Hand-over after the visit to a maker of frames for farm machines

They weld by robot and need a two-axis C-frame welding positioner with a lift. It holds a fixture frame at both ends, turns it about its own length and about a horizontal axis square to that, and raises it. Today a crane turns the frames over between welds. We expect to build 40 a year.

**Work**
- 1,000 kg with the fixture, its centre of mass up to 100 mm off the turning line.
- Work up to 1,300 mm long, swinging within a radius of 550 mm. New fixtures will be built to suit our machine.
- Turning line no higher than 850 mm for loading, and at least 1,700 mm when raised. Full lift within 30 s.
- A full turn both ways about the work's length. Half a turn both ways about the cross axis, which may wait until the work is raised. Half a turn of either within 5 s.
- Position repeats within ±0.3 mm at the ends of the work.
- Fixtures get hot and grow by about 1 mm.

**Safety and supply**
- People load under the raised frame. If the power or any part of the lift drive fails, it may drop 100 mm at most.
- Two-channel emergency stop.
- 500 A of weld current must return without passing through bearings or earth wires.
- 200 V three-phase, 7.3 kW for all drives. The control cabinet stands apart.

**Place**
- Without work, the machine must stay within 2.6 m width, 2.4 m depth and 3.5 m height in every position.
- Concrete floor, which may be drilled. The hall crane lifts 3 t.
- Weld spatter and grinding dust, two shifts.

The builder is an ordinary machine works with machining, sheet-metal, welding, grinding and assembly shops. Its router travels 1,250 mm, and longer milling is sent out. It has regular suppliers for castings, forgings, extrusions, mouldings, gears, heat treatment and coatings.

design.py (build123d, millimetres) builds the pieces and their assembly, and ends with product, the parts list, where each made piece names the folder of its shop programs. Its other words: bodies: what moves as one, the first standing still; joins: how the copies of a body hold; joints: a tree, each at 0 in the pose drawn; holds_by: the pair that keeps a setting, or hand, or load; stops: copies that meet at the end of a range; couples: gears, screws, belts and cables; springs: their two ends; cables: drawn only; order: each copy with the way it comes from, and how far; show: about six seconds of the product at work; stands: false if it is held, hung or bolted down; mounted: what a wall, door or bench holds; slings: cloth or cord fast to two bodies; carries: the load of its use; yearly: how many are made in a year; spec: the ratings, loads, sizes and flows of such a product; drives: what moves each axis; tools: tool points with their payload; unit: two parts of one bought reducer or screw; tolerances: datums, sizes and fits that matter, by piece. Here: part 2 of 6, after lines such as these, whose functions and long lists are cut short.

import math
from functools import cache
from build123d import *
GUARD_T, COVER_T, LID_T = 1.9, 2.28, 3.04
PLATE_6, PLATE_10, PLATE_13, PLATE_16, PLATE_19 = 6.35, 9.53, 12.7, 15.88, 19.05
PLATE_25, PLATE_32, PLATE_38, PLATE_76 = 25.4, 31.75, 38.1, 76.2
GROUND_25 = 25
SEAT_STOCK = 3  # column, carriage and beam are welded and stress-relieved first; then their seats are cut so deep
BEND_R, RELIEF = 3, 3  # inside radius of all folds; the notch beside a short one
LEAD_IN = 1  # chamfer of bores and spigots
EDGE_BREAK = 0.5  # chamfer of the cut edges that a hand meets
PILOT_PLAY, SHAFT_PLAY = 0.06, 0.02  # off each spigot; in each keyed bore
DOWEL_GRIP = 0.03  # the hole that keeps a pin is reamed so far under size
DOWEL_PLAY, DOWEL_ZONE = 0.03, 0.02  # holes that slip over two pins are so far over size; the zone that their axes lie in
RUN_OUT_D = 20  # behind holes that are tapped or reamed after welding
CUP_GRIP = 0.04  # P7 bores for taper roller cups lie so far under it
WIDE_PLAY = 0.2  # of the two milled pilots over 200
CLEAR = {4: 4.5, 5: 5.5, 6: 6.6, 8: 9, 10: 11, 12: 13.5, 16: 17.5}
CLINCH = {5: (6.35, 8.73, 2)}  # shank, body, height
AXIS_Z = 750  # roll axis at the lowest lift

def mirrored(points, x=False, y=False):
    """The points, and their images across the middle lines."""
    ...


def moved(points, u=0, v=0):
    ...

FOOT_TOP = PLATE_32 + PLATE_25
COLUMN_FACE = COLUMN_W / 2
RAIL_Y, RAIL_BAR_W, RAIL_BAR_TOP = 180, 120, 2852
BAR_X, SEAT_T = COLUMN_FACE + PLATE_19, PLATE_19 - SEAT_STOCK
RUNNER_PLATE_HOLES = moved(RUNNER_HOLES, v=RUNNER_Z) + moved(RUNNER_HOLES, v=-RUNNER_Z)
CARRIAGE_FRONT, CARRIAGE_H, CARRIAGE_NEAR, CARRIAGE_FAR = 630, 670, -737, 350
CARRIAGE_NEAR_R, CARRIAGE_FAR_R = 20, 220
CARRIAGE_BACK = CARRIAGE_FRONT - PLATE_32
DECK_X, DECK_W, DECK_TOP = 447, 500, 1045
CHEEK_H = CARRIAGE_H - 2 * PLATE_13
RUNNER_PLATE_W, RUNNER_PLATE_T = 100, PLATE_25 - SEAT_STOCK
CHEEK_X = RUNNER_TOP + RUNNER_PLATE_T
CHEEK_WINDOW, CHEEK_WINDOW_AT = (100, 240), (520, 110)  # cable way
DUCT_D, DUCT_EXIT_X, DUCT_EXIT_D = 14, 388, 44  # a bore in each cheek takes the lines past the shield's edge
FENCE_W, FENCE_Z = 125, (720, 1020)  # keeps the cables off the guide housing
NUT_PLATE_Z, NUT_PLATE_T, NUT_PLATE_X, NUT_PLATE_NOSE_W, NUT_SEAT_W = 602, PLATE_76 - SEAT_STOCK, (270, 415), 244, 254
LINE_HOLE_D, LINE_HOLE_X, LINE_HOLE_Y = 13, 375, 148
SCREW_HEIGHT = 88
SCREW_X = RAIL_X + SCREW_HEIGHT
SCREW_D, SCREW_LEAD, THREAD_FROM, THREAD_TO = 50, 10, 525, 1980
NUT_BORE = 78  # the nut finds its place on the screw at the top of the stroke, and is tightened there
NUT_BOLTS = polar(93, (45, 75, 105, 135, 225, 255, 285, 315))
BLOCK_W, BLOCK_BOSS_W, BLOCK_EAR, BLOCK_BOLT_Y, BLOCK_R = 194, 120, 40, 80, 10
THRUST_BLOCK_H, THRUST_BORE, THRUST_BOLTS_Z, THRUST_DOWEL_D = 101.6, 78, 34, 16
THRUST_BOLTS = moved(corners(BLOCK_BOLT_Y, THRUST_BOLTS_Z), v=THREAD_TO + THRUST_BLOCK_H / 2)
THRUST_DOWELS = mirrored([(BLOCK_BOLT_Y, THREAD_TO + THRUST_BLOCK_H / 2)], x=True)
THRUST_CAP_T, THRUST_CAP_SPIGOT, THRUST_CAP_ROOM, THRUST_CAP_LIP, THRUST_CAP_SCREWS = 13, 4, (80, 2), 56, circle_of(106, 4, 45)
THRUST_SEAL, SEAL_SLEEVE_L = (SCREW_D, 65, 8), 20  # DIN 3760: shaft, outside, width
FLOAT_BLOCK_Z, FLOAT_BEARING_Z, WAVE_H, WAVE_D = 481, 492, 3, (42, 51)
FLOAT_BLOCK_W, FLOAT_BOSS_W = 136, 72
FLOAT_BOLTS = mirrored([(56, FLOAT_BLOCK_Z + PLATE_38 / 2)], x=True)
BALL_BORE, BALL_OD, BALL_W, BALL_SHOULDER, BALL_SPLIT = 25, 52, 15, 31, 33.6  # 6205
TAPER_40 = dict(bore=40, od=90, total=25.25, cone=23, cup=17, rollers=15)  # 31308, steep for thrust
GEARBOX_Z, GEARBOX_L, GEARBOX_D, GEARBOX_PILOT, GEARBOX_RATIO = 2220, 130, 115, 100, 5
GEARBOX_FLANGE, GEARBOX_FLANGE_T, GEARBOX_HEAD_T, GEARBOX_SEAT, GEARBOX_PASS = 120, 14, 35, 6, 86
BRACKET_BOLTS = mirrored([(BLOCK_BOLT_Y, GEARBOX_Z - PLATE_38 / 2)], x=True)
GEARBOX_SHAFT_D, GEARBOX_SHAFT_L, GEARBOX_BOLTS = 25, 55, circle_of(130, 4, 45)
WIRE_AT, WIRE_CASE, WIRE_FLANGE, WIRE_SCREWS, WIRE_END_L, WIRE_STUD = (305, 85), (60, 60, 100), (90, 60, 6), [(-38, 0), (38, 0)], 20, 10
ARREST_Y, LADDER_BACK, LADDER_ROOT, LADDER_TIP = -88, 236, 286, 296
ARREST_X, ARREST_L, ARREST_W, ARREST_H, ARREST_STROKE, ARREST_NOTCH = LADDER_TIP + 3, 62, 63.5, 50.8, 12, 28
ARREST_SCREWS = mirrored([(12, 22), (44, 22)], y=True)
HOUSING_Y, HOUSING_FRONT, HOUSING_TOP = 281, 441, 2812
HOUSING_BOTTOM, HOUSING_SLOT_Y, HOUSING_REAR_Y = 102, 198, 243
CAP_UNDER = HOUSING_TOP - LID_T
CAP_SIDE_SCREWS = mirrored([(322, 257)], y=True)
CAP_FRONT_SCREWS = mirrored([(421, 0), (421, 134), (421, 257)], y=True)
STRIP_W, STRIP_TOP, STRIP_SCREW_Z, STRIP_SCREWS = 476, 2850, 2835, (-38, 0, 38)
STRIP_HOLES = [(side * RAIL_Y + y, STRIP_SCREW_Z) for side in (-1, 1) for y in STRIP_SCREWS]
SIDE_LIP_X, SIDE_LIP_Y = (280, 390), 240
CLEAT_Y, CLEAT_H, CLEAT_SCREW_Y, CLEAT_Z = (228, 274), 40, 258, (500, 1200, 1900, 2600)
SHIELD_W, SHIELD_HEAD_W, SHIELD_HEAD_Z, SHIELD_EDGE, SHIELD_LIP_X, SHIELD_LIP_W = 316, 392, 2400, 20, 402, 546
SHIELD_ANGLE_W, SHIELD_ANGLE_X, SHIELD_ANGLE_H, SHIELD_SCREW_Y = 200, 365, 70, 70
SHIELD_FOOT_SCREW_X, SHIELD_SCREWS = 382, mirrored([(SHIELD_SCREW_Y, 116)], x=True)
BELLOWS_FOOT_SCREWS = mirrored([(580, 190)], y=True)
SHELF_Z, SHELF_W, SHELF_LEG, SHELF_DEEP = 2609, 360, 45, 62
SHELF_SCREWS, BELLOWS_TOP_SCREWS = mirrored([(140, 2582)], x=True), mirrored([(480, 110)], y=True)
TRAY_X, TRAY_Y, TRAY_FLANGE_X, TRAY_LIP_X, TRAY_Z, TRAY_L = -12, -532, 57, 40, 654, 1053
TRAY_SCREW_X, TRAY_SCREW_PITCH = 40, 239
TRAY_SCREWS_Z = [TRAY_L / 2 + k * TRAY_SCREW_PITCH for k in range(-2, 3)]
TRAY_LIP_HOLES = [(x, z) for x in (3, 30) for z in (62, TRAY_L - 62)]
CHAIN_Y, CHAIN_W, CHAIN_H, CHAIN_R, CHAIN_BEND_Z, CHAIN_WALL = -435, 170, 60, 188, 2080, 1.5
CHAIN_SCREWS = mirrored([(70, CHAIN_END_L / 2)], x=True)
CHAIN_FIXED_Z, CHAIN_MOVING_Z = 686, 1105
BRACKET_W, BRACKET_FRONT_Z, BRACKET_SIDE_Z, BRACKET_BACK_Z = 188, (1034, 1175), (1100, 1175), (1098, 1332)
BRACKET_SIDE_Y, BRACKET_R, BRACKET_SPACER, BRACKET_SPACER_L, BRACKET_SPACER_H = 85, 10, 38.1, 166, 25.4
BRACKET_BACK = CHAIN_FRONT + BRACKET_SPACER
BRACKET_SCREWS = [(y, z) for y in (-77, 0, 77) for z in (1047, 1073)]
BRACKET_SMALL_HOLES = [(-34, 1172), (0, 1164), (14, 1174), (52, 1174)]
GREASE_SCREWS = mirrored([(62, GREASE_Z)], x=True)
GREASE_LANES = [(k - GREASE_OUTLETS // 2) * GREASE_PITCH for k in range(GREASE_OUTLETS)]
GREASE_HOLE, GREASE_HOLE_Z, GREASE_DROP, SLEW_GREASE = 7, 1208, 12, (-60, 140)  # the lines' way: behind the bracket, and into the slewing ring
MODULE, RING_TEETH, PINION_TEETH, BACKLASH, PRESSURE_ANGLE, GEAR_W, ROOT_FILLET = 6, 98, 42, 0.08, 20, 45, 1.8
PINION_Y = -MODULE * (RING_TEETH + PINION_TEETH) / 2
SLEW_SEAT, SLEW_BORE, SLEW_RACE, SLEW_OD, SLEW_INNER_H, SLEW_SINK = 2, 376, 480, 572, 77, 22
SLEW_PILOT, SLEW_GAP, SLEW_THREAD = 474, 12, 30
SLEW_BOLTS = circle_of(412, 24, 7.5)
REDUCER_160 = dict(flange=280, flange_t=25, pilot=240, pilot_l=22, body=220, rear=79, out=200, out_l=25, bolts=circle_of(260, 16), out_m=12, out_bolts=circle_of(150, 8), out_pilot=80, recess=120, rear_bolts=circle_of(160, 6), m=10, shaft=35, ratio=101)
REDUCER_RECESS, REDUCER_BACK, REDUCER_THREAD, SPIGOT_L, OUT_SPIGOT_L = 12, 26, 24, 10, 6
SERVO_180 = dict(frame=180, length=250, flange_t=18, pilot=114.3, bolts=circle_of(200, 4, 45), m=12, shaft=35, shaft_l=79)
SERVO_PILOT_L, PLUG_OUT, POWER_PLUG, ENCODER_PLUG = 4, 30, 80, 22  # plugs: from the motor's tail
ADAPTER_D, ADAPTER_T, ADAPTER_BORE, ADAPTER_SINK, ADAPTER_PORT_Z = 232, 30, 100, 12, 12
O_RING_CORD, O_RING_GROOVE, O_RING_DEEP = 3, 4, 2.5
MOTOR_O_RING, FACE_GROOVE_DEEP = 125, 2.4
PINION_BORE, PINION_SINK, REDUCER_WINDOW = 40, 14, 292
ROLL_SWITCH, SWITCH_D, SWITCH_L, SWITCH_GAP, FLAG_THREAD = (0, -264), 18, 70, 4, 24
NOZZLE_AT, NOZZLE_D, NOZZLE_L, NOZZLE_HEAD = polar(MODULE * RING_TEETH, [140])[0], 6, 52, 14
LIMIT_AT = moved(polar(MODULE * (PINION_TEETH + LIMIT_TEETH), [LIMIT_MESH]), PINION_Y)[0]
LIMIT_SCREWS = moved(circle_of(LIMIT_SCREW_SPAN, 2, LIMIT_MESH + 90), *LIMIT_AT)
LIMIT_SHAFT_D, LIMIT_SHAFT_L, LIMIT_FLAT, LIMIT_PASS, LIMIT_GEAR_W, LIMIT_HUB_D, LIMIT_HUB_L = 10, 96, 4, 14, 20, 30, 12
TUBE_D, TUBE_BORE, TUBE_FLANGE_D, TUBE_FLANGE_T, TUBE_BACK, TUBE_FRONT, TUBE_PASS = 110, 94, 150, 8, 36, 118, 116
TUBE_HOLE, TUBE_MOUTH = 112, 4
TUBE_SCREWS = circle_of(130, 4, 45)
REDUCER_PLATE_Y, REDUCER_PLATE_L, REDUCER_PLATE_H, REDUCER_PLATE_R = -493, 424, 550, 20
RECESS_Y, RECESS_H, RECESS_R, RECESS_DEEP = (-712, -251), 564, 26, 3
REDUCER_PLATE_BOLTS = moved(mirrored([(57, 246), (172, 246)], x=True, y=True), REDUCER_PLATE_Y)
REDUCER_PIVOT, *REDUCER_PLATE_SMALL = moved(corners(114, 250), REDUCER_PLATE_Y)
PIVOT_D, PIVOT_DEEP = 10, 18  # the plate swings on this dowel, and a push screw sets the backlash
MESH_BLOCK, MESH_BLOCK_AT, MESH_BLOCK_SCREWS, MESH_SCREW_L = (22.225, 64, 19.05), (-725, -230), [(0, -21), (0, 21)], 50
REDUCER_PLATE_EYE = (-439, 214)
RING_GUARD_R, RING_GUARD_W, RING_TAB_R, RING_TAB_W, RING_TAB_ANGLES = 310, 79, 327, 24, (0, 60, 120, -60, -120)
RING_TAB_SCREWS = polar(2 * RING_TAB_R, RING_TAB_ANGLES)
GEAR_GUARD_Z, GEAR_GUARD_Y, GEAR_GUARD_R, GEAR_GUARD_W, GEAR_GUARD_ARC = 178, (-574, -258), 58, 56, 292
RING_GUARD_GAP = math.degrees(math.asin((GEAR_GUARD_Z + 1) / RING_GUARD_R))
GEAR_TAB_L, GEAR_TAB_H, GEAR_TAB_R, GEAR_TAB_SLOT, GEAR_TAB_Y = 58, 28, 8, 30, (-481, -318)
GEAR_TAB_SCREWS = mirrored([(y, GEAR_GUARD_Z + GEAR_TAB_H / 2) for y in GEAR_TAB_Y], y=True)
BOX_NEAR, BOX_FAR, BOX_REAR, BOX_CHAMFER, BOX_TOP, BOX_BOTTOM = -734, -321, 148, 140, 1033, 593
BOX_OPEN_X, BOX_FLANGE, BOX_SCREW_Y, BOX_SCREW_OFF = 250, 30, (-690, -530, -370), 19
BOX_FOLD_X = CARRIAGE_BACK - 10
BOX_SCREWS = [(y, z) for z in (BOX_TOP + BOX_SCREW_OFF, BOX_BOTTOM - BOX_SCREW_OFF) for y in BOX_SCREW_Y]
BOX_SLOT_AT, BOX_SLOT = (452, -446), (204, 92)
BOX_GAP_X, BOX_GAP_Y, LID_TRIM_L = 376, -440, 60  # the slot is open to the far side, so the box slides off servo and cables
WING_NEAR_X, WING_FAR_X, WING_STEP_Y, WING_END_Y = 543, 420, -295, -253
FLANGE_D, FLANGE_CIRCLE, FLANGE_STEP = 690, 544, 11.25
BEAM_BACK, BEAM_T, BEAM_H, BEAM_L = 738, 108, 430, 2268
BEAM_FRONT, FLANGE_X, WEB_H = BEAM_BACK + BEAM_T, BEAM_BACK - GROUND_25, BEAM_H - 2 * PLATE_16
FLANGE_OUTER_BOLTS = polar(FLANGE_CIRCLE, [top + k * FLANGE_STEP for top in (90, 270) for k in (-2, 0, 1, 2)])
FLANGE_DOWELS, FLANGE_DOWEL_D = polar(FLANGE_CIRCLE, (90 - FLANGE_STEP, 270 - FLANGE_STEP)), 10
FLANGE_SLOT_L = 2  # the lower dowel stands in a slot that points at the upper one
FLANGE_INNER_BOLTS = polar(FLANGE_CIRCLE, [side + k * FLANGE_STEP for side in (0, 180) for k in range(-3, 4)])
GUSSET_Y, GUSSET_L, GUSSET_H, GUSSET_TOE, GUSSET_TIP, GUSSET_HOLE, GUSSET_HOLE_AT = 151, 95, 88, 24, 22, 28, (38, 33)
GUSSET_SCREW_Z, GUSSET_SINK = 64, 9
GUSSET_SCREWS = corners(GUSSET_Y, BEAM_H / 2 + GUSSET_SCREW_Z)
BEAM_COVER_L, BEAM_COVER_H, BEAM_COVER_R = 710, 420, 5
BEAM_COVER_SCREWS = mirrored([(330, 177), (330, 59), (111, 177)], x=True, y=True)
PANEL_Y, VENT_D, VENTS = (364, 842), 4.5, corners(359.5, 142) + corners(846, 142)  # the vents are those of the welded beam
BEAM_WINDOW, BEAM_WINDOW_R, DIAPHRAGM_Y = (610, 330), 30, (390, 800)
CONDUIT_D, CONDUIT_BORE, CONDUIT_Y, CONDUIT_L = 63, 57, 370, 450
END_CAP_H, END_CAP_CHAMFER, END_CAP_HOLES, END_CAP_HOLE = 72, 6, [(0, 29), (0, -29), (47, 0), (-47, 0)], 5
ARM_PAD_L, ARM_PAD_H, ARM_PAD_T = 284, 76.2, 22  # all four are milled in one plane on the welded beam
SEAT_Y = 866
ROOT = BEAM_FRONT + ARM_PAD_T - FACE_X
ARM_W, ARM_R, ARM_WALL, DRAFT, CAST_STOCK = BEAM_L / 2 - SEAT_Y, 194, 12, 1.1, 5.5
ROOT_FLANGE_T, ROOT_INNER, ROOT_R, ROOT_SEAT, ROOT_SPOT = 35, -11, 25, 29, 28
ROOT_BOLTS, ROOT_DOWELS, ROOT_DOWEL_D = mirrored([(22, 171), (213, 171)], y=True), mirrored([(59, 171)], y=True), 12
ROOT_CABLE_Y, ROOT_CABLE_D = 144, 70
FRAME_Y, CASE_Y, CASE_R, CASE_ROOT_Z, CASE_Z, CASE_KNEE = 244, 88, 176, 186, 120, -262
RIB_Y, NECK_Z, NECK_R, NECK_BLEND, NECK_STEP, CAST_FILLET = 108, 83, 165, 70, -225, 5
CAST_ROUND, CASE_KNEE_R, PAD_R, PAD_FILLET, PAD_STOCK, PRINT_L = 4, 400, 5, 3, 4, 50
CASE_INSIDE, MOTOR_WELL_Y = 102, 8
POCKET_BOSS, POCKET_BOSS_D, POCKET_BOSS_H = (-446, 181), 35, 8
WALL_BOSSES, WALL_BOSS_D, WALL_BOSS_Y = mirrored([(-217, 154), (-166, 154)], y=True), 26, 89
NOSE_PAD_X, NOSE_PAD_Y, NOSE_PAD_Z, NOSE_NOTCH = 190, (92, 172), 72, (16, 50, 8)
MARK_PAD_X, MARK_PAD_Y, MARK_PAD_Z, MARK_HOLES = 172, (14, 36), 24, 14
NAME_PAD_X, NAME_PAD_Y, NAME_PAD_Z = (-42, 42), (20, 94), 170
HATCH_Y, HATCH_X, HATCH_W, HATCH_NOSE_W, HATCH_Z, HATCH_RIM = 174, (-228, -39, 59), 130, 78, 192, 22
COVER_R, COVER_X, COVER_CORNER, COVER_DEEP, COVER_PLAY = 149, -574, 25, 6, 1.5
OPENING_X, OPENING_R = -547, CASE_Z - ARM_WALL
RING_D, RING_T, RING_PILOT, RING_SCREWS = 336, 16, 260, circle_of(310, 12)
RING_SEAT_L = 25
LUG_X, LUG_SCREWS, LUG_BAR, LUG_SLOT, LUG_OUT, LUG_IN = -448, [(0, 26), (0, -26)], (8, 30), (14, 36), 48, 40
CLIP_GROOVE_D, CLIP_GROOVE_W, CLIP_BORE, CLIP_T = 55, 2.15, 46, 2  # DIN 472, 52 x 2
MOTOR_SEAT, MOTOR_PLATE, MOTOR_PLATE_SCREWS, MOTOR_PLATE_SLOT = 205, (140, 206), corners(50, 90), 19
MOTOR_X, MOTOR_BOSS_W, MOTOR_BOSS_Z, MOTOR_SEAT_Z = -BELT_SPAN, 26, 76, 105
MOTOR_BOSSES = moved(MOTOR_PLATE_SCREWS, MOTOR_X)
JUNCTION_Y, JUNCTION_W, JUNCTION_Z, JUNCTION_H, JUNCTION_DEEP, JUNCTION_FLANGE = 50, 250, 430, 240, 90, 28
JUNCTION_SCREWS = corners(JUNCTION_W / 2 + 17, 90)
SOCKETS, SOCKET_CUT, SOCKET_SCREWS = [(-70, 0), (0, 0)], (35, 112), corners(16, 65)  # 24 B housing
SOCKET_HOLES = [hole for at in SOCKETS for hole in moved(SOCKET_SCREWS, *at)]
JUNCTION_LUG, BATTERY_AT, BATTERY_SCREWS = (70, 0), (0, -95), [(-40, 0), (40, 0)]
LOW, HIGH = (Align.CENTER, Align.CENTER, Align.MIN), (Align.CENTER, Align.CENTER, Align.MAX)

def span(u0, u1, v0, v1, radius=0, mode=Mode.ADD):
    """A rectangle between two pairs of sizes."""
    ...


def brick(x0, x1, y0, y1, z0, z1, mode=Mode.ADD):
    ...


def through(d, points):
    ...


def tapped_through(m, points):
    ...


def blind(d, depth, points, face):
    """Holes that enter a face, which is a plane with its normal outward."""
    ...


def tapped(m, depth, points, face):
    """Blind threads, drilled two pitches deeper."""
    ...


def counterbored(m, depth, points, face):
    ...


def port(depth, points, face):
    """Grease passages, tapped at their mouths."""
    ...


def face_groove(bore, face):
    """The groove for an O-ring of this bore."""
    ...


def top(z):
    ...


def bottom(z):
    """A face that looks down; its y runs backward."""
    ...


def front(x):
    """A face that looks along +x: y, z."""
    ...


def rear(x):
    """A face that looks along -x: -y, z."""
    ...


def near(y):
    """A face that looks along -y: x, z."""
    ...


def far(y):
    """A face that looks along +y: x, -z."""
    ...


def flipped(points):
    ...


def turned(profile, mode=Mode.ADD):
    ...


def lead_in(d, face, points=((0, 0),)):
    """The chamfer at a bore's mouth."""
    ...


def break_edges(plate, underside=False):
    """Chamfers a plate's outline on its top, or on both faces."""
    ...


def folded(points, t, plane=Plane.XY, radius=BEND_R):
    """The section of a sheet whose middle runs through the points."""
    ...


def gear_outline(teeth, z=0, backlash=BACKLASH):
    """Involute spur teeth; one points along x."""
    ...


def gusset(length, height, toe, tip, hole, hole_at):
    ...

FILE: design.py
# Lift drive


def screw_block(height, width=BLOCK_W, boss=BLOCK_BOSS_W):
    """The outside of the three blocks that stand on the pads, about the screw's axis."""
    with BuildPart() as block:
        with BuildSketch() as plan:
            span(-SCREW_HEIGHT, BLOCK_EAR - SCREW_HEIGHT, -width / 2, width / 2)
            span(-SCREW_HEIGHT, boss / 2, -boss / 2, boss / 2)
            fillet([v for v in plan.vertices() if abs(v.Y) < width / 2 - 1], BLOCK_R)
        extrude(amount=height)
    return block.part


@cache
def make_thrust_block():
    ears, seat, deep = front(BLOCK_EAR - SCREW_HEIGHT), TAPER_40["od"] - CUP_GRIP, TAPER_40["total"]
    with BuildPart() as block:
        add(screw_block(THRUST_BLOCK_H))
        through(THRUST_BORE, [(0, 0)])
        for face in (top(THRUST_BLOCK_H), bottom(0)):
            blind(seat, deep, [(0, 0)], face)  # 31308
            lead_in(seat, face)
            tapped(6, 14, THRUST_CAP_SCREWS, face)
        port(BLOCK_BOSS_W / 2, [(0, -THRUST_BLOCK_H / 2)], far(BLOCK_BOSS_W / 2))
        blind(CLEAR[12], BLOCK_EAR, moved(THRUST_BOLTS, v=-THREAD_TO), ears)
        blind(THRUST_DOWEL_D, BLOCK_EAR, moved(THRUST_DOWELS, v=-THREAD_TO), ears)
    return block.part


CAP_SPIGOT_R, CAP_SEAL_Z = (TAPER_40["od"] - CUP_GRIP - PILOT_PLAY) / 2, THRUST_CAP_T - THRUST_SEAL[2]
THRUST_CAP_PROFILE = [(THRUST_CAP_ROOM[0] / 2, -THRUST_CAP_SPIGOT), (CAP_SPIGOT_R, -THRUST_CAP_SPIGOT, LEAD_IN), (CAP_SPIGOT_R, 0), (BLOCK_BOSS_W / 2, 0), (BLOCK_BOSS_W / 2, THRUST_CAP_T, LEAD_IN),
                      (THRUST_SEAL[1] / 2, THRUST_CAP_T, LEAD_IN), (THRUST_SEAL[1] / 2, CAP_SEAL_Z), (THRUST_CAP_LIP / 2, CAP_SEAL_Z), (THRUST_CAP_LIP / 2, THRUST_CAP_ROOM[1]), (THRUST_CAP_ROOM[0] / 2, THRUST_CAP_ROOM[1])]


@cache
def make_thrust_cap():
    with BuildPart() as cap:
        turned(THRUST_CAP_PROFILE)
        through(CLEAR[6], THRUST_CAP_SCREWS)
    return cap.part


@cache
def make_float_block():
    with BuildPart() as block:
        add(screw_block(PLATE_38, FLOAT_BLOCK_W, FLOAT_BOSS_W))
        through(WAVE_D[0], [(0, 0)])
        blind(BALL_OD, FLOAT_BLOCK_Z + PLATE_38 - FLOAT_BEARING_Z + WAVE_H, [(0, 0)], top(PLATE_38))  # 6205, floating on a wave washer
        lead_in(BALL_OD, top(PLATE_38))
        blind(CLIP_GROOVE_D, CLIP_GROOVE_W, [(0, 0)], top(FLOAT_BEARING_Z + BALL_W + CLIP_GROOVE_W - FLOAT_BLOCK_Z))
        blind(CLEAR[12], BLOCK_EAR, moved(FLOAT_BOLTS, v=-FLOAT_BLOCK_Z), front(BLOCK_EAR - SCREW_HEIGHT))
    return block.part


@cache
def make_gearbox_bracket():
    with BuildPart() as block:
        add(screw_block(PLATE_38))
        through(GEARBOX_PASS, [(0, 0)])
        blind(GEARBOX_PILOT, GEARBOX_SEAT, [(0, 0)], top(PLATE_38))
        lead_in(GEARBOX_PILOT, top(PLATE_38))
        tapped(8, 20, GEARBOX_BOLTS, top(PLATE_38))
        blind(CLEAR[12], BLOCK_EAR, moved(BRACKET_BOLTS, v=PLATE_38 - GEARBOX_Z), front(BLOCK_EAR - SCREW_HEIGHT))
    return block.part


# Guide housing and trays, in the column's plan


@cache
def make_far_side_cover():
    t, height = COVER_T, CAP_UNDER - HOUSING_BOTTOM
    side, lip_root = HOUSING_Y - t / 2, height - BEND_R - 2 * t
    with BuildPart() as cover:
        extrude(folded([(BAR_X - t / 2, HOUSING_REAR_Y), (BAR_X - t / 2, side), (HOUSING_FRONT - t / 2, side), (HOUSING_FRONT - t / 2, HOUSING_SLOT_Y)], t), amount=height, dir=(0, 0, 1))
        brick(SIDE_LIP_X[0] - RELIEF, SIDE_LIP_X[1] + RELIEF, side - t, side + t, lip_root, height, Mode.SUBTRACT)
        extrude(folded([(side, lip_root), (side, height - t / 2), (SIDE_LIP_Y, height - t / 2)], t, front(SIDE_LIP_X[0])), amount=SIDE_LIP_X[1] - SIDE_LIP_X[0], dir=(1, 0, 0))
        blind(CLINCH[5][0], t, CAP_SIDE_SCREWS[:1], top(height))
        blind(CLEAR[6], t, [(CLEAT_SCREW_Y, z - HOUSING_BOTTOM) for z in CLEAT_Z], front(BAR_X))
    return cover.part


@cache
def make_near_side_cover():
    with BuildPart() as cover:
        add(mirror(make_far_side_cover(), about=Plane.XZ, mode=Mode.PRIVATE))
    return cover.part


@cache
def make_shield():
    """The fixed strip between the carriage's cheeks; z is the height above the floor."""
    t = COVER_T
    face, edge, lip_root = HOUSING_FRONT - t / 2, (SHIELD_W - t) / 2, HOUSING_FRONT - BEND_R - 2 * t
    with BuildPart() as shield:
        channel = folded([(HOUSING_FRONT - SHIELD_EDGE, -edge), (face, -edge), (face, edge), (HOUSING_FRONT - SHIELD_EDGE, edge)], t, top(HOUSING_BOTTOM))
        extrude(channel, amount=SHIELD_HEAD_Z - RELIEF - HOUSING_BOTTOM, dir=(0, 0, 1))
        neck = SHIELD_W / 2 - BEND_R - 2 * t
        brick(HOUSING_FRONT - t, HOUSING_FRONT, -neck, neck, SHIELD_HEAD_Z - RELIEF, SHIELD_HEAD_Z)
        head = folded([(face, SHIELD_HEAD_Z), (face, CAP_UNDER - t / 2), (lip_root, CAP_UNDER - t / 2)], t, near(0))
        extrude(head, amount=SHIELD_HEAD_W / 2, both=True)
        brick(SHIELD_LIP_X, lip_root, -SHIELD_LIP_W / 2, SHIELD_LIP_W / 2, CAP_UNDER - t, CAP_UNDER)
        blind(CLINCH[5][0], t, CAP_FRONT_SCREWS, top(CAP_UNDER))
        blind(CLINCH[5][0], t, SHELF_SCREWS, front(HOUSING_FRONT))
        blind(CLEAR[5], t, SHIELD_SCREWS, front(HOUSING_FRONT))
    return shield.part


@cache
def make_shield_angle():
    """About its heel, which lies behind the shield."""
    t, heel = LID_T, HOUSING_FRONT - COVER_T
    with BuildPart() as angle:
        extrude(folded([(SHIELD_ANGLE_X - heel, t / 2), (-t / 2, t / 2), (-t / 2, SHIELD_ANGLE_H)], t, near(0)), amount=SHIELD_ANGLE_W / 2, both=True)
        through(CLEAR[6], mirrored([(SHIELD_FOOT_SCREW_X - heel, SHIELD_SCREW_Y)], y=True))
        blind(CLINCH[5][0], t, moved(SHIELD_SCREWS, v=-FOOT_TOP), front(0))
    return angle.part


@cache
def make_shelf():
    """The angle that the bellows hang from, about its heel."""
    t = LID_T
    with BuildPart() as angle:
        extrude(folded([(t / 2, -SHELF_LEG), (t / 2, -t / 2), (SHELF_DEEP, -t / 2)], t, near(0)), amount=SHELF_W / 2, both=True)
        through(CLINCH[5][0], moved(BELLOWS_TOP_SCREWS, -HOUSING_FRONT))
        blind(CLEAR[5], t, moved(SHELF_SCREWS, v=-SHELF_Z), front(t))
    return angle.part


def bent_housing_cap():
    t = LID_T
    root = BAR_X + BEND_R + 2 * t
    with BuildPart() as cap:
        with BuildSketch():
            span(BAR_X - COVER_T, HOUSING_FRONT, -HOUSING_Y, HOUSING_Y)
            span(0, root, -STRIP_W / 2 - RELIEF, STRIP_W / 2 + RELIEF, mode=Mode.SUBTRACT)
        extrude(amount=t)
        extrude(folded([(root, t / 2), (BAR_X + t / 2, t / 2), (BAR_X + t / 2, STRIP_TOP - CAP_UNDER)], t, near(0)), amount=STRIP_W / 2, both=True)
        through(CLEAR[5], CAP_SIDE_SCREWS + CAP_FRONT_SCREWS)
        blind(CLEAR[8], t, moved(STRIP_HOLES, v=-CAP_UNDER), front(BAR_X + t))
    return cap.part


@cache
def make_housing_cap():
    with BuildPart() as cap:
        add(bent_housing_cap())
        rim = cap.faces().filter_by(Axis.Z).sort_by(Axis.Z)[1].outer_wire().edges()
        strip = cap.edges().group_by(Axis.Z)[-1].filter_by(Axis.Y)
        chamfer([rim.sort_by(Axis.Y)[0], rim.sort_by(Axis.X)[-1], rim.sort_by(Axis.Y)[-1], *strip], EDGE_BREAK)
    return cap.part


def bent_tray():
    t = LID_T
    back, wall, lip = TRAY_X - t / 2, -COLUMN_FACE - t / 2, TRAY_Y + t / 2
    with BuildPart() as tray:
        extrude(folded([(TRAY_FLANGE_X, wall), (back, wall), (back, lip), (TRAY_LIP_X, lip)], t), amount=TRAY_L, dir=(0, 0, 1))
        blind(CLEAR[6], t, [(TRAY_SCREW_X, z) for z in TRAY_SCREWS_Z], near(-COLUMN_FACE - t))
        blind(CLEAR[4], t, TRAY_LIP_HOLES, near(TRAY_Y))
        blind(CLEAR[5], t, moved(CHAIN_SCREWS, CHAIN_Y, CHAIN_FIXED_Z - TRAY_Z), front(TRAY_X))
    return tray.part


@cache
def make_tray():
    with BuildPart() as tray:
        add(bent_tray())
        *_, lip, flange = tray.edges().filter_by(Axis.Z).group_by(Axis.X)
        chamfer([*lip, flange.sort_by(Axis.Y)[0]], EDGE_BREAK)
    return tray.part


def bent_connector_box():
    """A hat section; z points away from the column."""
    t = GUARD_T
    side, flange = (JUNCTION_W - t) / 2, JUNCTION_W / 2 + JUNCTION_FLANGE
    with BuildPart() as box:
        hat = [(-flange, t / 2), (-side, t / 2), (-side, JUNCTION_DEEP - t / 2), (side, JUNCTION_DEEP - t / 2), (side, t / 2), (flange, t / 2)]
        extrude(folded(hat, t, near(0)), amount=JUNCTION_H / 2, both=True)
        with BuildSketch(top(JUNCTION_DEEP)):
            with Locations(*SOCKETS):
                Rectangle(*SOCKET_CUT)
            with Locations(JUNCTION_LUG):
                Rectangle(*LUG_SLOT)
        extrude(amount=-t, mode=Mode.SUBTRACT)
        through(CLEAR[6], JUNCTION_SCREWS + moved(LUG_SCREWS, *JUNCTION_LUG))
        through(CLEAR[4], SOCKET_HOLES + moved(BATTERY_SCREWS, *BATTERY_AT))
    return box.part


@cache
def make_connector_box():
    with BuildPart() as box:
        add(bent_connector_box())
        tips = [edges.sort_by(Axis.Z)[-1] for edges in box.edges().filter_by(Axis.Y).group_by(Axis.X)]
        ends = box.faces().sort_by(Axis.Z)[-1].outer_wire().edges().filter_by(Axis.X)  # the chamfer runs on round the bends
        chamfer([tips[0], tips[-1], *ends], EDGE_BREAK)
    return box.part


@cache
def make_connector_box_end():
    with BuildPart() as end:
        with BuildSketch() as plan:
            span(GUARD_T - JUNCTION_W / 2, JUNCTION_W / 2 - GUARD_T, 0, JUNCTION_DEEP - GUARD_T)
            fillet(plan.vertices().group_by(Axis.Y)[-1], BEND_R)
        extrude(amount=GUARD_T)
    return end.part


# Carriage


@cache
def make_carriage_plate():
    """About the roll axis; z runs forward from its back."""
    face = top(PLATE_32)
    with BuildPart() as plate:
        with BuildSketch() as plan:
            span(CARRIAGE_NEAR, CARRIAGE_FAR, -CARRIAGE_H / 2, CARRIAGE_H / 2)
            fillet(plan.vertices().group_by(Axis.X)[0], CARRIAGE_NEAR_R)
            fillet(plan.vertices().group_by(Axis.X)[-1], CARRIAGE_FAR_R)
        extrude(amount=PLATE_32)
        break_edges(plate, underside=True)
        with BuildSketch(face):
            span(*RECESS_Y, -RECESS_H / 2, RECESS_H / 2, RECESS_R)
        extrude(amount=-RECESS_DEEP, mode=Mode.SUBTRACT)
        blind(SLEW_PILOT, SLEW_SEAT, [(0, 0)], face)
        through(REDUCER_WINDOW, [(PINION_Y, 0)])
        through(TUBE_HOLE, [(0, 0)])
        through(GREASE_HOLE, [SLEW_GREASE])
        through(LIMIT_PASS, [LIMIT_AT])
        through(PIVOT_D - DOWEL_GRIP, [REDUCER_PIVOT])
        port(PLATE_32, flipped([NOZZLE_AT]), bottom(0))
        tapped_through(12, SLEW_BOLTS + REDUCER_PLATE_BOLTS)
        tapped_through(SWITCH_D, [ROLL_SWITCH])  # M18 x 1
        tapped(6, 14, TUBE_SCREWS, top(PLATE_32 - SLEW_SEAT))
        tapped(6, 12, RING_TAB_SCREWS, face)
        tapped(8, 18, moved(BRACKET_SCREWS, CHAIN_Y, -AXIS_Z) + moved(MESH_BLOCK_SCREWS, *MESH_BLOCK_AT), face)
        tapped(6, 12, flipped(moved(BOX_SCREWS, v=-AXIS_Z) + LIMIT_SCREWS), bottom(0))
    return plate.part


@cache
def make_cheek():
    with BuildPart() as cheek:
        with BuildSketch():
            span(CHEEK_X, CARRIAGE_BACK, -CHEEK_H / 2, CHEEK_H / 2)
            span(DECK_X, CARRIAGE_BACK, DECK_TOP - PLATE_13 - AXIS_Z, CHEEK_H / 2, mode=Mode.SUBTRACT)
            with Locations(CHEEK_WINDOW_AT):
                SlotOverall(CHEEK_WINDOW[1], CHEEK_WINDOW[0], rotation=90, mode=Mode.SUBTRACT)
        extrude(amount=PLATE_25)
        through(DUCT_EXIT_D, [(DUCT_EXIT_X, CHEEK_WINDOW_AT[1])])
        blind(DUCT_D, CHEEK_WINDOW_AT[0] - CHEEK_X, [(-CHEEK_WINDOW_AT[1], PLATE_25 / 2)], rear(CHEEK_X))
    return cheek.part


@cache
def make_cable_fence():
    with BuildPart() as plate:
        Box(FENCE_W, FENCE_Z[1] - FENCE_Z[0], PLATE_10, align=LOW)
    return plate.part


@cache
def make_runner_plate():
    with BuildPart() as plate:
        Box(RUNNER_PLATE_W, CHEEK_H, RUNNER_PLATE_T, align=LOW)
        through(CLEAR[12], RUNNER_PLATE_HOLES)
    return plate.part


@cache
def make_deck():
    with BuildPart() as deck:
        brick(DECK_X, CARRIAGE_BACK, -DECK_W / 2, DECK_W / 2, 0, PLATE_13)
        break_edges(deck, underside=True)
        tapped_through(6, BELLOWS_FOOT_SCREWS)
    return deck.part


@cache
def make_nut_plate():
    """About the screw's axis; the seat of the nut and of the arrest lies at z = 0."""
    back, nose = (x - SCREW_X for x in NUT_PLATE_X)
    between, half = RAIL_Y - PLATE_25 / 2, NUT_PLATE_NOSE_W / 2
    with BuildPart() as plate:
        with BuildSketch(top(-SEAT_STOCK)):
            span(back, nose, -half, half)
            span(CHEEK_X - SCREW_X, nose, -between, between)
            span(back, ARREST_X - SCREW_X, ARREST_Y - ARREST_NOTCH / 2, ARREST_Y + ARREST_NOTCH / 2, mode=Mode.SUBTRACT)
        extrude(amount=PLATE_76)
        brick(back, nose, -NUT_SEAT_W / 2, NUT_SEAT_W / 2, -SEAT_STOCK, 0, Mode.SUBTRACT)
        through(NUT_BORE, [(0, 0)])
        through(LINE_HOLE_D, mirrored([(LINE_HOLE_X - SCREW_X, LINE_HOLE_Y)], y=True))
        tapped(10, 24, NUT_BOLTS, bottom(0))  # DIN 69051 nut
        tapped(8, 18, flipped(moved(ARREST_SCREWS, ARREST_X - SCREW_X, ARREST_Y)), bottom(0))
        tapped(6, WIRE_STUD + 2, flipped(moved([WIRE_AT], -SCREW_X)), bottom(0))
    return plate.part


# Roll drive

REDUCER_SEAT = REDUCER_160["pilot"] + WIDE_PLAY - PILOT_PLAY  # the bought spigot gives no more

@cache
def make_reducer_plate():
    """About the roll axis."""
    with BuildPart() as plate:
        with BuildSketch():
            with Locations((REDUCER_PLATE_Y, 0)):
                RectangleRounded(REDUCER_PLATE_L, REDUCER_PLATE_H, REDUCER_PLATE_R)
        extrude(amount=PLATE_19)
        break_edges(plate)
        through(REDUCER_SEAT, [(PINION_Y, 0)])
        lead_in(REDUCER_SEAT, bottom(0), [(PINION_Y, 0)])
        through(CLEAR[12], REDUCER_PLATE_BOLTS)
        tapped_through(10, moved(REDUCER_160["bolts"], PINION_Y))
        tapped_through(8, REDUCER_PLATE_SMALL)
        tapped_through(12, [REDUCER_PLATE_EYE])
        tapped_through(6, GEAR_TAB_SCREWS)
        through(PIVOT_D + SHAFT_PLAY, [REDUCER_PIVOT])
        through(LIMIT_PASS, [LIMIT_AT])
    return plate.part


@cache
def make_mesh_block():
    width, _, height = MESH_BLOCK
    with BuildPart() as block:
        Box(*MESH_BLOCK, align=LOW)
        through(CLEAR[8], MESH_BLOCK_SCREWS)
        blind(10, width, [(0, height / 2)], front(width / 2))  # M10
    return block.part


def sealed_spigot(d, z):
    """The outline of a spigot below z with the groove of its O-ring, from the tip upward."""
    r, groove = (d - PILOT_PLAY) / 2, z - SPIGOT_L / 2
    return [(r, z - SPIGOT_L, LEAD_IN), (r, groove - O_RING_GROOVE / 2), (d / 2 - O_RING_DEEP, groove - O_RING_GROOVE / 2),
            (d / 2 - O_RING_DEEP, groove + O_RING_GROOVE / 2), (r, groove + O_RING_GROOVE / 2), (r, z)]


ADAPTER_SEAT = SERVO_PILOT_L + 2
ADAPTER_PROFILE = [(ADAPTER_BORE / 2, -SPIGOT_L), *sealed_spigot(REDUCER_160["recess"], 0), (ADAPTER_D / 2, 0, LEAD_IN), (ADAPTER_D / 2, ADAPTER_T, LEAD_IN),
                   (SERVO_180["pilot"] / 2, ADAPTER_T, LEAD_IN), (SERVO_180["pilot"] / 2, ADAPTER_T - ADAPTER_SEAT), (ADAPTER_BORE / 2, ADAPTER_T - ADAPTER_SEAT)]


@cache
def make_motor_adapter():
    with BuildPart() as adapter:
        turned(ADAPTER_PROFILE)
        face_groove(MOTOR_O_RING, top(ADAPTER_T))
        port(ADAPTER_D / 2, [(0, -ADAPTER_PORT_Z)], far(ADAPTER_D / 2))  # fill
        port(ADAPTER_D / 2, [(0, ADAPTER_PORT_Z)], near(-ADAPTER_D / 2))  # drain
        counterbored(10, ADAPTER_SINK, REDUCER_160["rear_bolts"], top(ADAPTER_T))
        tapped_through(12, SERVO_180["bolts"])
    return adapter.part


PINION_TIP_D, PINION_SPIGOT = MODULE * (PINION_TEETH + 2), REDUCER_160["out_pilot"] - PILOT_PLAY
PINION_PROFILE = [(PINION_BORE / 2, -OUT_SPIGOT_L), (PINION_SPIGOT / 2, -OUT_SPIGOT_L, LEAD_IN), (PINION_SPIGOT / 2, 0), (PINION_TIP_D / 2, 0), (PINION_TIP_D / 2, GEAR_W), (PINION_BORE / 2, GEAR_W, LEAD_IN)]


@cache
def make_pinion():
    with BuildPart() as pinion:
        extrude(gear_outline(PINION_TEETH), amount=GEAR_W, dir=(0, 0, 1))
        turned([(0, -OUT_SPIGOT_L), *PINION_PROFILE[1:3], (0, 0)])
        through(PINION_BORE, [(0, 0)])
        lead_in(PINION_BORE, top(GEAR_W))
        counterbored(12, PINION_SINK, REDUCER_160["out_bolts"], top(GEAR_W))
    return pinion.part


TUBE_PROFILE = [(TUBE_BORE / 2, -TUBE_BACK, TUBE_MOUTH), (TUBE_D / 2, -TUBE_BACK, LEAD_IN), (TUBE_D / 2, 0), (TUBE_FLANGE_D / 2, 0), (TUBE_FLANGE_D / 2, TUBE_FLANGE_T),
                (TUBE_D / 2, TUBE_FLANGE_T), (TUBE_D / 2, TUBE_FRONT, LEAD_IN), (TUBE_BORE / 2, TUBE_FRONT, TUBE_MOUTH)]


@cache
def make_cable_tube():
    with BuildPart() as tube:
        turned(TUBE_PROFILE)
        through(CLEAR[6], TUBE_SCREWS)
    return tube.part


# Guards, motor box and chain bracket


@cache
def make_ring_guard():
    with BuildPart() as guard:
        with BuildSketch(Plane.XZ):
            span(RING_GUARD_R, RING_GUARD_R + GUARD_T, 0, RING_GUARD_W)
        revolve(axis=Axis.Z, revolution_arc=180 - RING_GUARD_GAP)
        mirror(about=Plane.XZ)
    return guard.part


@cache
def make_ring_tab():
    """About its screw."""
    with BuildPart() as tab:
        with BuildSketch():
            span(RING_GUARD_R - RING_TAB_R, 0, -RING_TAB_W / 2, RING_TAB_W / 2)
            Circle(RING_TAB_W / 2)
            with Locations((-RING_TAB_R, 0)):
                Circle(RING_GUARD_R + GUARD_T, mode=Mode.SUBTRACT)
        extrude(amount=LID_T)
        through(CLEAR[6], [(0, 0)])
    return tab.part


@cache
def make_gear_guard():
    t = GUARD_T
    back, edge = GEAR_GUARD_Y[0] + t / 2, GEAR_GUARD_Z - t / 2
    with BuildPart() as wall:
        extrude(folded([(GEAR_GUARD_Y[1], -edge), (back, -edge), (back, edge), (GEAR_GUARD_Y[1], edge)], t, radius=GEAR_GUARD_R - t), amount=GEAR_GUARD_W - t, dir=(0, 0, 1))
    return wall.part


@cache
def make_gear_guard_front():
    with BuildPart() as sheet:
        with BuildSketch() as plan:
            span(*GEAR_GUARD_Y, -GEAR_GUARD_Z, GEAR_GUARD_Z)
            fillet(plan.vertices().group_by(Axis.X)[0], GEAR_GUARD_R)
            Circle(GEAR_GUARD_ARC, mode=Mode.SUBTRACT)
        extrude(amount=GUARD_T)
    return sheet.part


@cache
def make_gear_tab():
    with BuildPart() as tab:
        with BuildSketch() as plan:
            Rectangle(GEAR_TAB_L, GEAR_TAB_H)
            fillet(plan.vertices().group_by(Axis.Y)[-1], GEAR_TAB_R)
            SlotOverall(GEAR_TAB_SLOT, CLEAR[6], mode=Mode.SUBTRACT)
        extrude(amount=LID_T)
    return tab.part


def box_plan(inset, front_x):
    """The corners of the motor box, from the near side round the back."""
    slant = inset * math.tan(math.radians(22.5))
    return [(front_x, BOX_NEAR + inset), (BOX_REAR + BOX_CHAMFER + slant, BOX_NEAR + inset), (BOX_REAR + inset, BOX_NEAR + BOX_CHAMFER + slant), (BOX_REAR + inset, BOX_FAR - inset)]


def box_sheet(front_x):
    with BuildSketch() as plan:
        Polygon(*box_plan(0, front_x)[::-1], (front_x, BOX_FAR), align=None)
        fillet([v for v in plan.vertices() if v.X < front_x - 1], BEND_R + GUARD_T)
    return plan.sketch


@cache
def make_box_wall():
    t = GUARD_T
    with BuildPart() as wall:
        extrude(folded([*box_plan(t / 2, CARRIAGE_BACK), (BOX_OPEN_X, BOX_FAR - t / 2)], t), amount=BOX_TOP - BOX_BOTTOM - 2 * t, dir=(0, 0, 1))
    return wall.part


@cache
def make_box_lid():
    with BuildPart() as lid:
        with BuildSketch():
            add(box_sheet(CARRIAGE_BACK))
            with Locations(BOX_SLOT_AT):
                SlotOverall(*BOX_SLOT, rotation=90, mode=Mode.SUBTRACT)
            span(BOX_GAP_X, BOX_SLOT_AT[0], BOX_GAP_Y, BOX_FAR + BRACKET_R, BRACKET_R, Mode.SUBTRACT)
        extrude(amount=GUARD_T)
    return lid.part


def box_flange(way):
    """A flange that is folded up (1) or down (-1) against the carriage's back."""
    t = GUARD_T
    with BuildPart() as flange:
        section = folded([(BOX_FOLD_X, t / 2), (CARRIAGE_BACK - t / 2, t / 2), (CARRIAGE_BACK - t / 2, way * BOX_FLANGE)], t, near(BOX_FAR))
        extrude(section, amount=BOX_FAR - BOX_NEAR, dir=(0, -1, 0))
        blind(CLEAR[6], t, [(y, way * BOX_SCREW_OFF) for y in BOX_SCREW_Y], front(CARRIAGE_BACK))
    return flange.part


@cache
def make_box_floor():
    with BuildPart() as floor:
        extrude(box_sheet(BOX_FOLD_X), amount=GUARD_T, dir=(0, 0, 1))
        add(box_flange(-1))
    return floor.part


@cache
def make_box_wing():
    with BuildPart() as wing:
        with BuildSketch():
            Polygon((WING_NEAR_X, BOX_NEAR), (BOX_FOLD_X, BOX_NEAR), (BOX_FOLD_X, WING_END_Y), (DECK_X, WING_END_Y), (DECK_X, WING_STEP_Y), (WING_FAR_X, WING_STEP_Y), (WING_FAR_X, BOX_FAR), align=None)
        extrude(amount=GUARD_T)
        add(box_flange(1))
    return wing.part


@cache
def make_bracket_front():
    """Its y is the height above the floor."""
    with BuildPart() as plate:
        brick(-BRACKET_W / 2, BRACKET_W / 2, *BRACKET_FRONT_Z, 0, PLATE_6)
        through(CLEAR[8], BRACKET_SCREWS)
    return plate.part


@cache
def make_bracket_side():
    with BuildPart() as plate:
        Box(CARRIAGE_FRONT - BRACKET_BACK - PLATE_10, BRACKET_SIDE_Z[1] - BRACKET_SIDE_Z[0], PLATE_6, align=(Align.MIN,) * 3)
    return plate.part


@cache
def make_bracket_back():
    """Its y is the height above the floor."""
    with BuildPart() as plate:
        with BuildSketch():
            span(-BRACKET_W / 2, BRACKET_W / 2, *BRACKET_BACK_Z, BRACKET_R)
        extrude(amount=PLATE_10)
        through(CLEAR[5], moved(CHAIN_SCREWS, v=CHAIN_MOVING_Z))
        tapped_through(6, GREASE_SCREWS)
        through(GREASE_HOLE, [(y, GREASE_HOLE_Z) for y in GREASE_LANES])
        tapped_through(4, BRACKET_SMALL_HOLES)
    return plate.part


@cache
def make_chain_spacer():
    with BuildPart() as bar:
        Box(BRACKET_SPACER_L, BRACKET_SPACER_H, BRACKET_SPACER, align=LOW)
        through(CLEAR[5], [(y, 0) for y, _ in CHAIN_SCREWS])
        blind(GREASE_HOLE, BRACKET_SPACER_H, [(y, GREASE_DROP) for y in GREASE_LANES], near(-BRACKET_SPACER_H / 2))
    return bar.part


# Roll flange and beam


def flange_slot():
    with BuildSketch() as plan:
        with Locations(FLANGE_DOWELS[1]):
            SlotCenterToCenter(FLANGE_SLOT_L, FLANGE_DOWEL_D + DOWEL_PLAY, rotation=90 - FLANGE_STEP)
    return plan.sketch


@cache
def make_roll_flange():
    with BuildPart() as flange:
        Cylinder(FLANGE_D / 2, GROUND_25, align=LOW)
        break_edges(flange, underside=True)
        through(TUBE_PASS, [(0, 0)])
        through(CLEAR[12], FLANGE_OUTER_BOLTS + FLANGE_INNER_BOLTS)
        through(FLANGE_DOWEL_D + DOWEL_PLAY, FLANGE_DOWELS[:1])
        extrude(flange_slot(), amount=GROUND_25, mode=Mode.SUBTRACT)
        counterbored(8, GUSSET_SINK, GUSSET_SCREWS, bottom(0))
    return flange.part


@cache
def make_beam_chord():
    with BuildPart() as plate:
        Box(BEAM_T, BEAM_L, PLATE_16, align=LOW)
        break_edges(plate)
    return plate.part


@cache
def make_back_web():
    with BuildPart() as web:
        Box(BEAM_L, WEB_H, PLATE_10, align=LOW)
        chamfer(web.edges().group_by(Axis.Z)[0].filter_by(Axis.Y), EDGE_BREAK)
        through(TUBE_PASS, [(0, 0)])
        through(CLEAR[12], FLANGE_INNER_BOLTS)
    return web.part


@cache
def make_front_web():
    with BuildPart() as web:
        with BuildSketch():
            Rectangle(BEAM_L, WEB_H)
            RectangleRounded(*BEAM_WINDOW, BEAM_WINDOW_R, mode=Mode.SUBTRACT)
        extrude(amount=PLATE_10)
        chamfer(web.faces().sort_by(Axis.Z)[-1].outer_wire().edges().filter_by(Axis.Y), EDGE_BREAK)
        through(ROOT_CABLE_D, mirrored([(SEAT_Y + ROOT_CABLE_Y, 0)], x=True))
        through(RUN_OUT_D, mirrored(moved(ROOT_BOLTS + ROOT_DOWELS, SEAT_Y), x=True))
        tapped_through(6, BEAM_COVER_SCREWS)
        through(VENT_D, VENTS)
    return web.part


@cache
def make_beam_panel():
    with BuildPart() as plate:
        Box(PANEL_Y[1] - PANEL_Y[0], BEAM_COVER_H, PLATE_6, align=LOW)
        break_edges(plate)
    return plate.part


@cache
def make_beam_end():
    with BuildPart() as plate:
        Box(BEAM_T - 2 * PLATE_10, WEB_H, PLATE_10, align=LOW)
    return plate.part


@cache
def make_diaphragm():
    with BuildPart() as plate:
        Box(BEAM_T - 2 * PLATE_10, WEB_H, PLATE_10, align=LOW)
        through(CONDUIT_D + WIDE_PLAY, [(0, 0)])
    return plate.part


@cache
def make_end_cap():
    with BuildPart() as cap:
        with BuildSketch() as plan:
            Rectangle(BEAM_T, END_CAP_H)
            chamfer(plan.vertices().group_by(Axis.Y)[0], END_CAP_CHAMFER)
        extrude(amount=PLATE_16)
        tapped(END_CAP_HOLE, 10, END_CAP_HOLES, top(PLATE_16))
    return cap.part


@cache
def make_arm_pad():
    """Its x runs outward from the bearing ring's seat, its y up from the beam's middle."""
    with BuildPart() as pad:
        brick(ARM_W - ARM_PAD_L, ARM_W, BEAM_H / 2 - ARM_PAD_H, BEAM_H / 2, 0, ARM_PAD_T)
        tapped_through(16, [p for p in ROOT_BOLTS if p[1] > 0])
        through(ROOT_DOWEL_D - DOWEL_GRIP, ROOT_DOWELS[:1])
    return pad.part


@cache
def make_beam_gusset():
    with BuildPart() as plate:
        add(gusset(GUSSET_L, GUSSET_H, GUSSET_TOE, GUSSET_TIP, GUSSET_HOLE, GUSSET_HOLE_AT))
        tapped(8, 18, [(-GUSSET_SCREW_Z, PLATE_16 / 2)], rear(0))
    return plate.part


@cache
def make_beam_cover():
    with BuildPart() as cover:
        with BuildSketch():
            RectangleRounded(BEAM_COVER_L, BEAM_COVER_H, BEAM_COVER_R)
        extrude(amount=LID_T)
        break_edges(cover)
        through(CLEAR[6], BEAM_COVER_SCREWS)
    return cover.part


# Arms


def drafted(x0, x1, y0, y1, height, radius=0):
    """A block that stands on the parting, z = 0, and leans in."""
    with BuildPart() as block:
        with BuildSketch():
            span(x0, x1, y0, y1, radius)
        extrude(amount=height, taper=DRAFT)
    return block.part


def limb(side_view, y0, y1, rounded=False):
    """The upper half of a side view's prism, between two drafted faces."""
    with BuildPart() as part:
        extrude(Pos(0, y0 - 10, 0) * side_view, amount=y1 - y0 + 20, dir=(0, 1, 0))
        add(drafted(ROOT - 50, 2 * ARM_R, y0, y1, ARM_R + 10), mode=Mode.INTERSECT)
        if rounded:
            fillet([e for e in sharp_edges(part.part) if e.center().Y < y0 + 5 and e.center().X > ROOT + 20], CAST_ROUND)
    return part.part


def tongue(x0, radius, corner=0):
    """A side view that is round about the faceplate axis."""
    with BuildSketch(Plane.XZ) as view:
        span(x0, 0, -radius, radius)
        Circle(radius)
        if corner:
            fillet(view.vertices().group_by(Axis.X)[0], corner)
    return view.sketch


def keyhole(x0, half, radius, blend, corner=0):
    """A side view: a narrow neck that blends into a barrel."""
    with BuildSketch(Plane.XZ) as view:
        span(x0, 0, -half, half)
        Circle(radius)
        fillet([v for v in view.vertices() if x0 + 1 < v.X < 0], blend)
        if corner:
            fillet(view.vertices().group_by(Axis.X)[0], corner)
    return view.sketch


def hatch_outline(grow, plane, radius=4):
    with BuildSketch(plane) as shape:
        span(HATCH_X[0] - grow, HATCH_X[1] + grow, HATCH_Y - HATCH_W / 2 - grow, HATCH_Y + HATCH_W / 2 + grow)
        span(HATCH_X[0] - grow, HATCH_X[2] + grow, HATCH_Y - HATCH_NOSE_W / 2 - grow, HATCH_Y + HATCH_NOSE_W / 2 + grow)
        fillet(shape.vertices(), radius)
    return shape.sketch


def sharp_edges(part, hollow=False):
    """The edges above the parting at which two faces meet in a ridge, or in a hollow."""
    solid, faces_at, found = part.solid(), {}, []
    for face in solid.faces():
        for edge in face.edges():
            faces_at.setdefault(edge, []).append(face)
    for edge, faces in faces_at.items():
        at = edge @ 0.5
        if len(faces) == 2 and at.Z > 1:
            a, b = (face.normal_at(at) for face in faces)
            if a.dot(b) < 0.9 and solid.is_inside(at + (a - b).normalized() * 0.3) == hollow:
                found.append(edge)
    return ShapeList(found)


def pad(plan, z0, z1):
    """A drafted pad that rises from z0 to z1."""
    with BuildPart() as part:
        extrude(Pos(0, 0, z0) * plan, amount=z1 - z0, dir=(0, 0, 1), taper=DRAFT)
    return part.part


@cache
def arm_outside():
    """The arm as moulded, solid, with stock on the faces that are machined."""
    with BuildSketch(Plane.XZ) as case_view:
        Polygon((ROOT + 10, -CASE_ROOT_Z), (CASE_KNEE, -CASE_R), (0, -CASE_R), (0, CASE_R), (CASE_KNEE, CASE_R), (ROOT + 10, CASE_ROOT_Z), align=None)
        Circle(CASE_R)
        fillet([v for v in case_view.vertices() if abs(v.X - CASE_KNEE) < 1], CASE_KNEE_R)
    with BuildPart() as pocket:  # beside the rib
        with BuildSketch(top(CASE_Z)):
            span(ROOT - 20, CASE_KNEE - ARM_WALL, RIB_Y, ARM_W + 20, 2 * CAST_FILLET)
        extrude(amount=ARM_R - CASE_Z, taper=-2 * DRAFT)
        fillet(pocket.edges().group_by(Axis.Z)[0], CAST_FILLET)
    with BuildPart() as case:
        add(limb(case_view.sketch, CASE_Y, FRAME_Y + 15, rounded=True))
        add(pocket.part, mode=Mode.SUBTRACT)
        fillet([e for e in sharp_edges(case.part) if e.center().Z > CASE_R - 5 and RIB_Y - 5 < e.center().Y < FRAME_Y and e.center().X > ROOT + 20], CAST_ROUND)
    with BuildPart() as frame:  # root flange and outer rim
        add(drafted(ROOT - CAST_STOCK, ROOT + ROOT_FLANGE_T, ROOT_INNER, ARM_W + CAST_STOCK, ARM_R))
        fillet([e for e in frame.edges().filter_by(Axis.X) if e.center().Y < 0 and e.center().Z > 1], ROOT_R)
        add(limb(tongue(ROOT + 10, ARM_R), FRAME_Y, ARM_W + CAST_STOCK))
        fillet(sharp_edges(frame.part, hollow=True), 2 * CAST_FILLET)
        fillet([e for e in sharp_edges(frame.part) if e.bounding_box().max.X > ROOT and e.bounding_box().min.Y < ARM_W], CAST_ROUND)
    with BuildSketch() as boss:
        with Locations(POCKET_BOSS):
            Circle(POCKET_BOSS_D / 2)
    with BuildSketch() as name_plan:
        span(*NAME_PAD_X, *NAME_PAD_Y, PAD_R)
    with BuildPart() as arm:
        add([frame.part, case.part, limb(keyhole(ROOT + 10, NECK_Z, NECK_R, NECK_BLEND), -CAST_STOCK, CASE_Y + 15, rounded=True)])
        fillet(sharp_edges(arm.part, hollow=True), CAST_FILLET)
        add(pad(hatch_outline(1, Plane.XY), CASE_Z + 20, HATCH_Z + PAD_STOCK))
        fillet([e for e in sharp_edges(arm.part, hollow=True) if e.center().Z > CASE_Z and abs(e.center().Y - HATCH_Y) < HATCH_W / 2 + PAD_R and HATCH_X[0] - PAD_R < e.center().X < HATCH_X[2] + PAD_R], PAD_FILLET)
        add(pad(boss.sketch, CASE_Z - 1, CASE_Z + POCKET_BOSS_H))
        add(drafted(NECK_R - 15, NOSE_PAD_X, *NOSE_PAD_Y, NOSE_PAD_Z, PAD_R))
        add(drafted(NECK_R - 10, MARK_PAD_X, *MARK_PAD_Y, MARK_PAD_Z, PAD_R))
        mirror(about=Plane.XY)
        add(pad(name_plan.sketch, NECK_R - 15, NAME_PAD_Z).mirror(Plane.XY))
        with BuildSketch(near(WALL_BOSS_Y)):
            with Locations(*WALL_BOSSES):
                Circle(WALL_BOSS_D / 2)
        extrude(amount=-CAST_FILLET)
    return arm.part


def slab(view, y0, y1, radius=0):
    """A side view's prism, with rounded edges."""
    with BuildPart() as part:
        extrude(Pos(0, y0, 0) * view, amount=y1 - y0, dir=(0, 1, 0))
        if radius:
            fillet([e for face in part.faces().filter_by(Axis.Y) for e in face.edges()], radius)
    return part.part


@cache
def arm_core():
    """The hollow, which runs out through the cover's opening, the bore, the hatches and the root."""
    back, wall = ROOT + ROOT_FLANGE_T, ARM_WALL
    with BuildSketch(Plane.XZ) as motor_well:
        span(back, NECK_STEP - wall, wall - NECK_Z, NECK_Z - wall, 2 * CAST_FILLET)
    with BuildPart() as core:
        add(slab(keyhole(back, NECK_Z - wall, NECK_R - wall, NECK_BLEND + wall, 2 * CAST_FILLET), RING_SEAT_L, CASE_INSIDE + 20, CAST_FILLET))
        add(slab(motor_well.sketch, MOTOR_WELL_Y, CASE_INSIDE, CAST_FILLET))
        add(slab(tongue(back, CASE_Z - wall, 2 * CAST_FILLET), CASE_INSIDE, FRAME_Y, CAST_FILLET))
        add(slab(tongue(CASE_KNEE, CASE_R - wall, 2 * CAST_FILLET), CASE_INSIDE, FRAME_Y, CAST_FILLET))
        add(slab(tongue(OPENING_X, OPENING_R, COVER_CORNER), FRAME_Y - 20, ARM_W + PRINT_L))
        with BuildSketch(near(-PRINT_L)):
            Circle(RING_PILOT / 2 - PAD_STOCK)
        extrude(amount=-PRINT_L - RING_SEAT_L - 10)
        with BuildSketch(front(ROOT - PRINT_L)):
            with Locations((ROOT_CABLE_Y, 0)):
                Circle(ROOT_CABLE_D / 2)
        extrude(amount=PRINT_L + ROOT_FLANGE_T + 10)
        extrude(hatch_outline(-HATCH_RIM, Plane.XY, 2 * CAST_FILLET), amount=HATCH_Z + PRINT_L, both=True)
        for x, z in MOTOR_BOSSES:
            brick(x - MOTOR_BOSS_W / 2, x + MOTOR_BOSS_W / 2, CASE_INSIDE, MOTOR_SEAT + PAD_STOCK, math.copysign(MOTOR_BOSS_Z, z), math.copysign(CASE_Z, z), Mode.SUBTRACT)
    return core.part
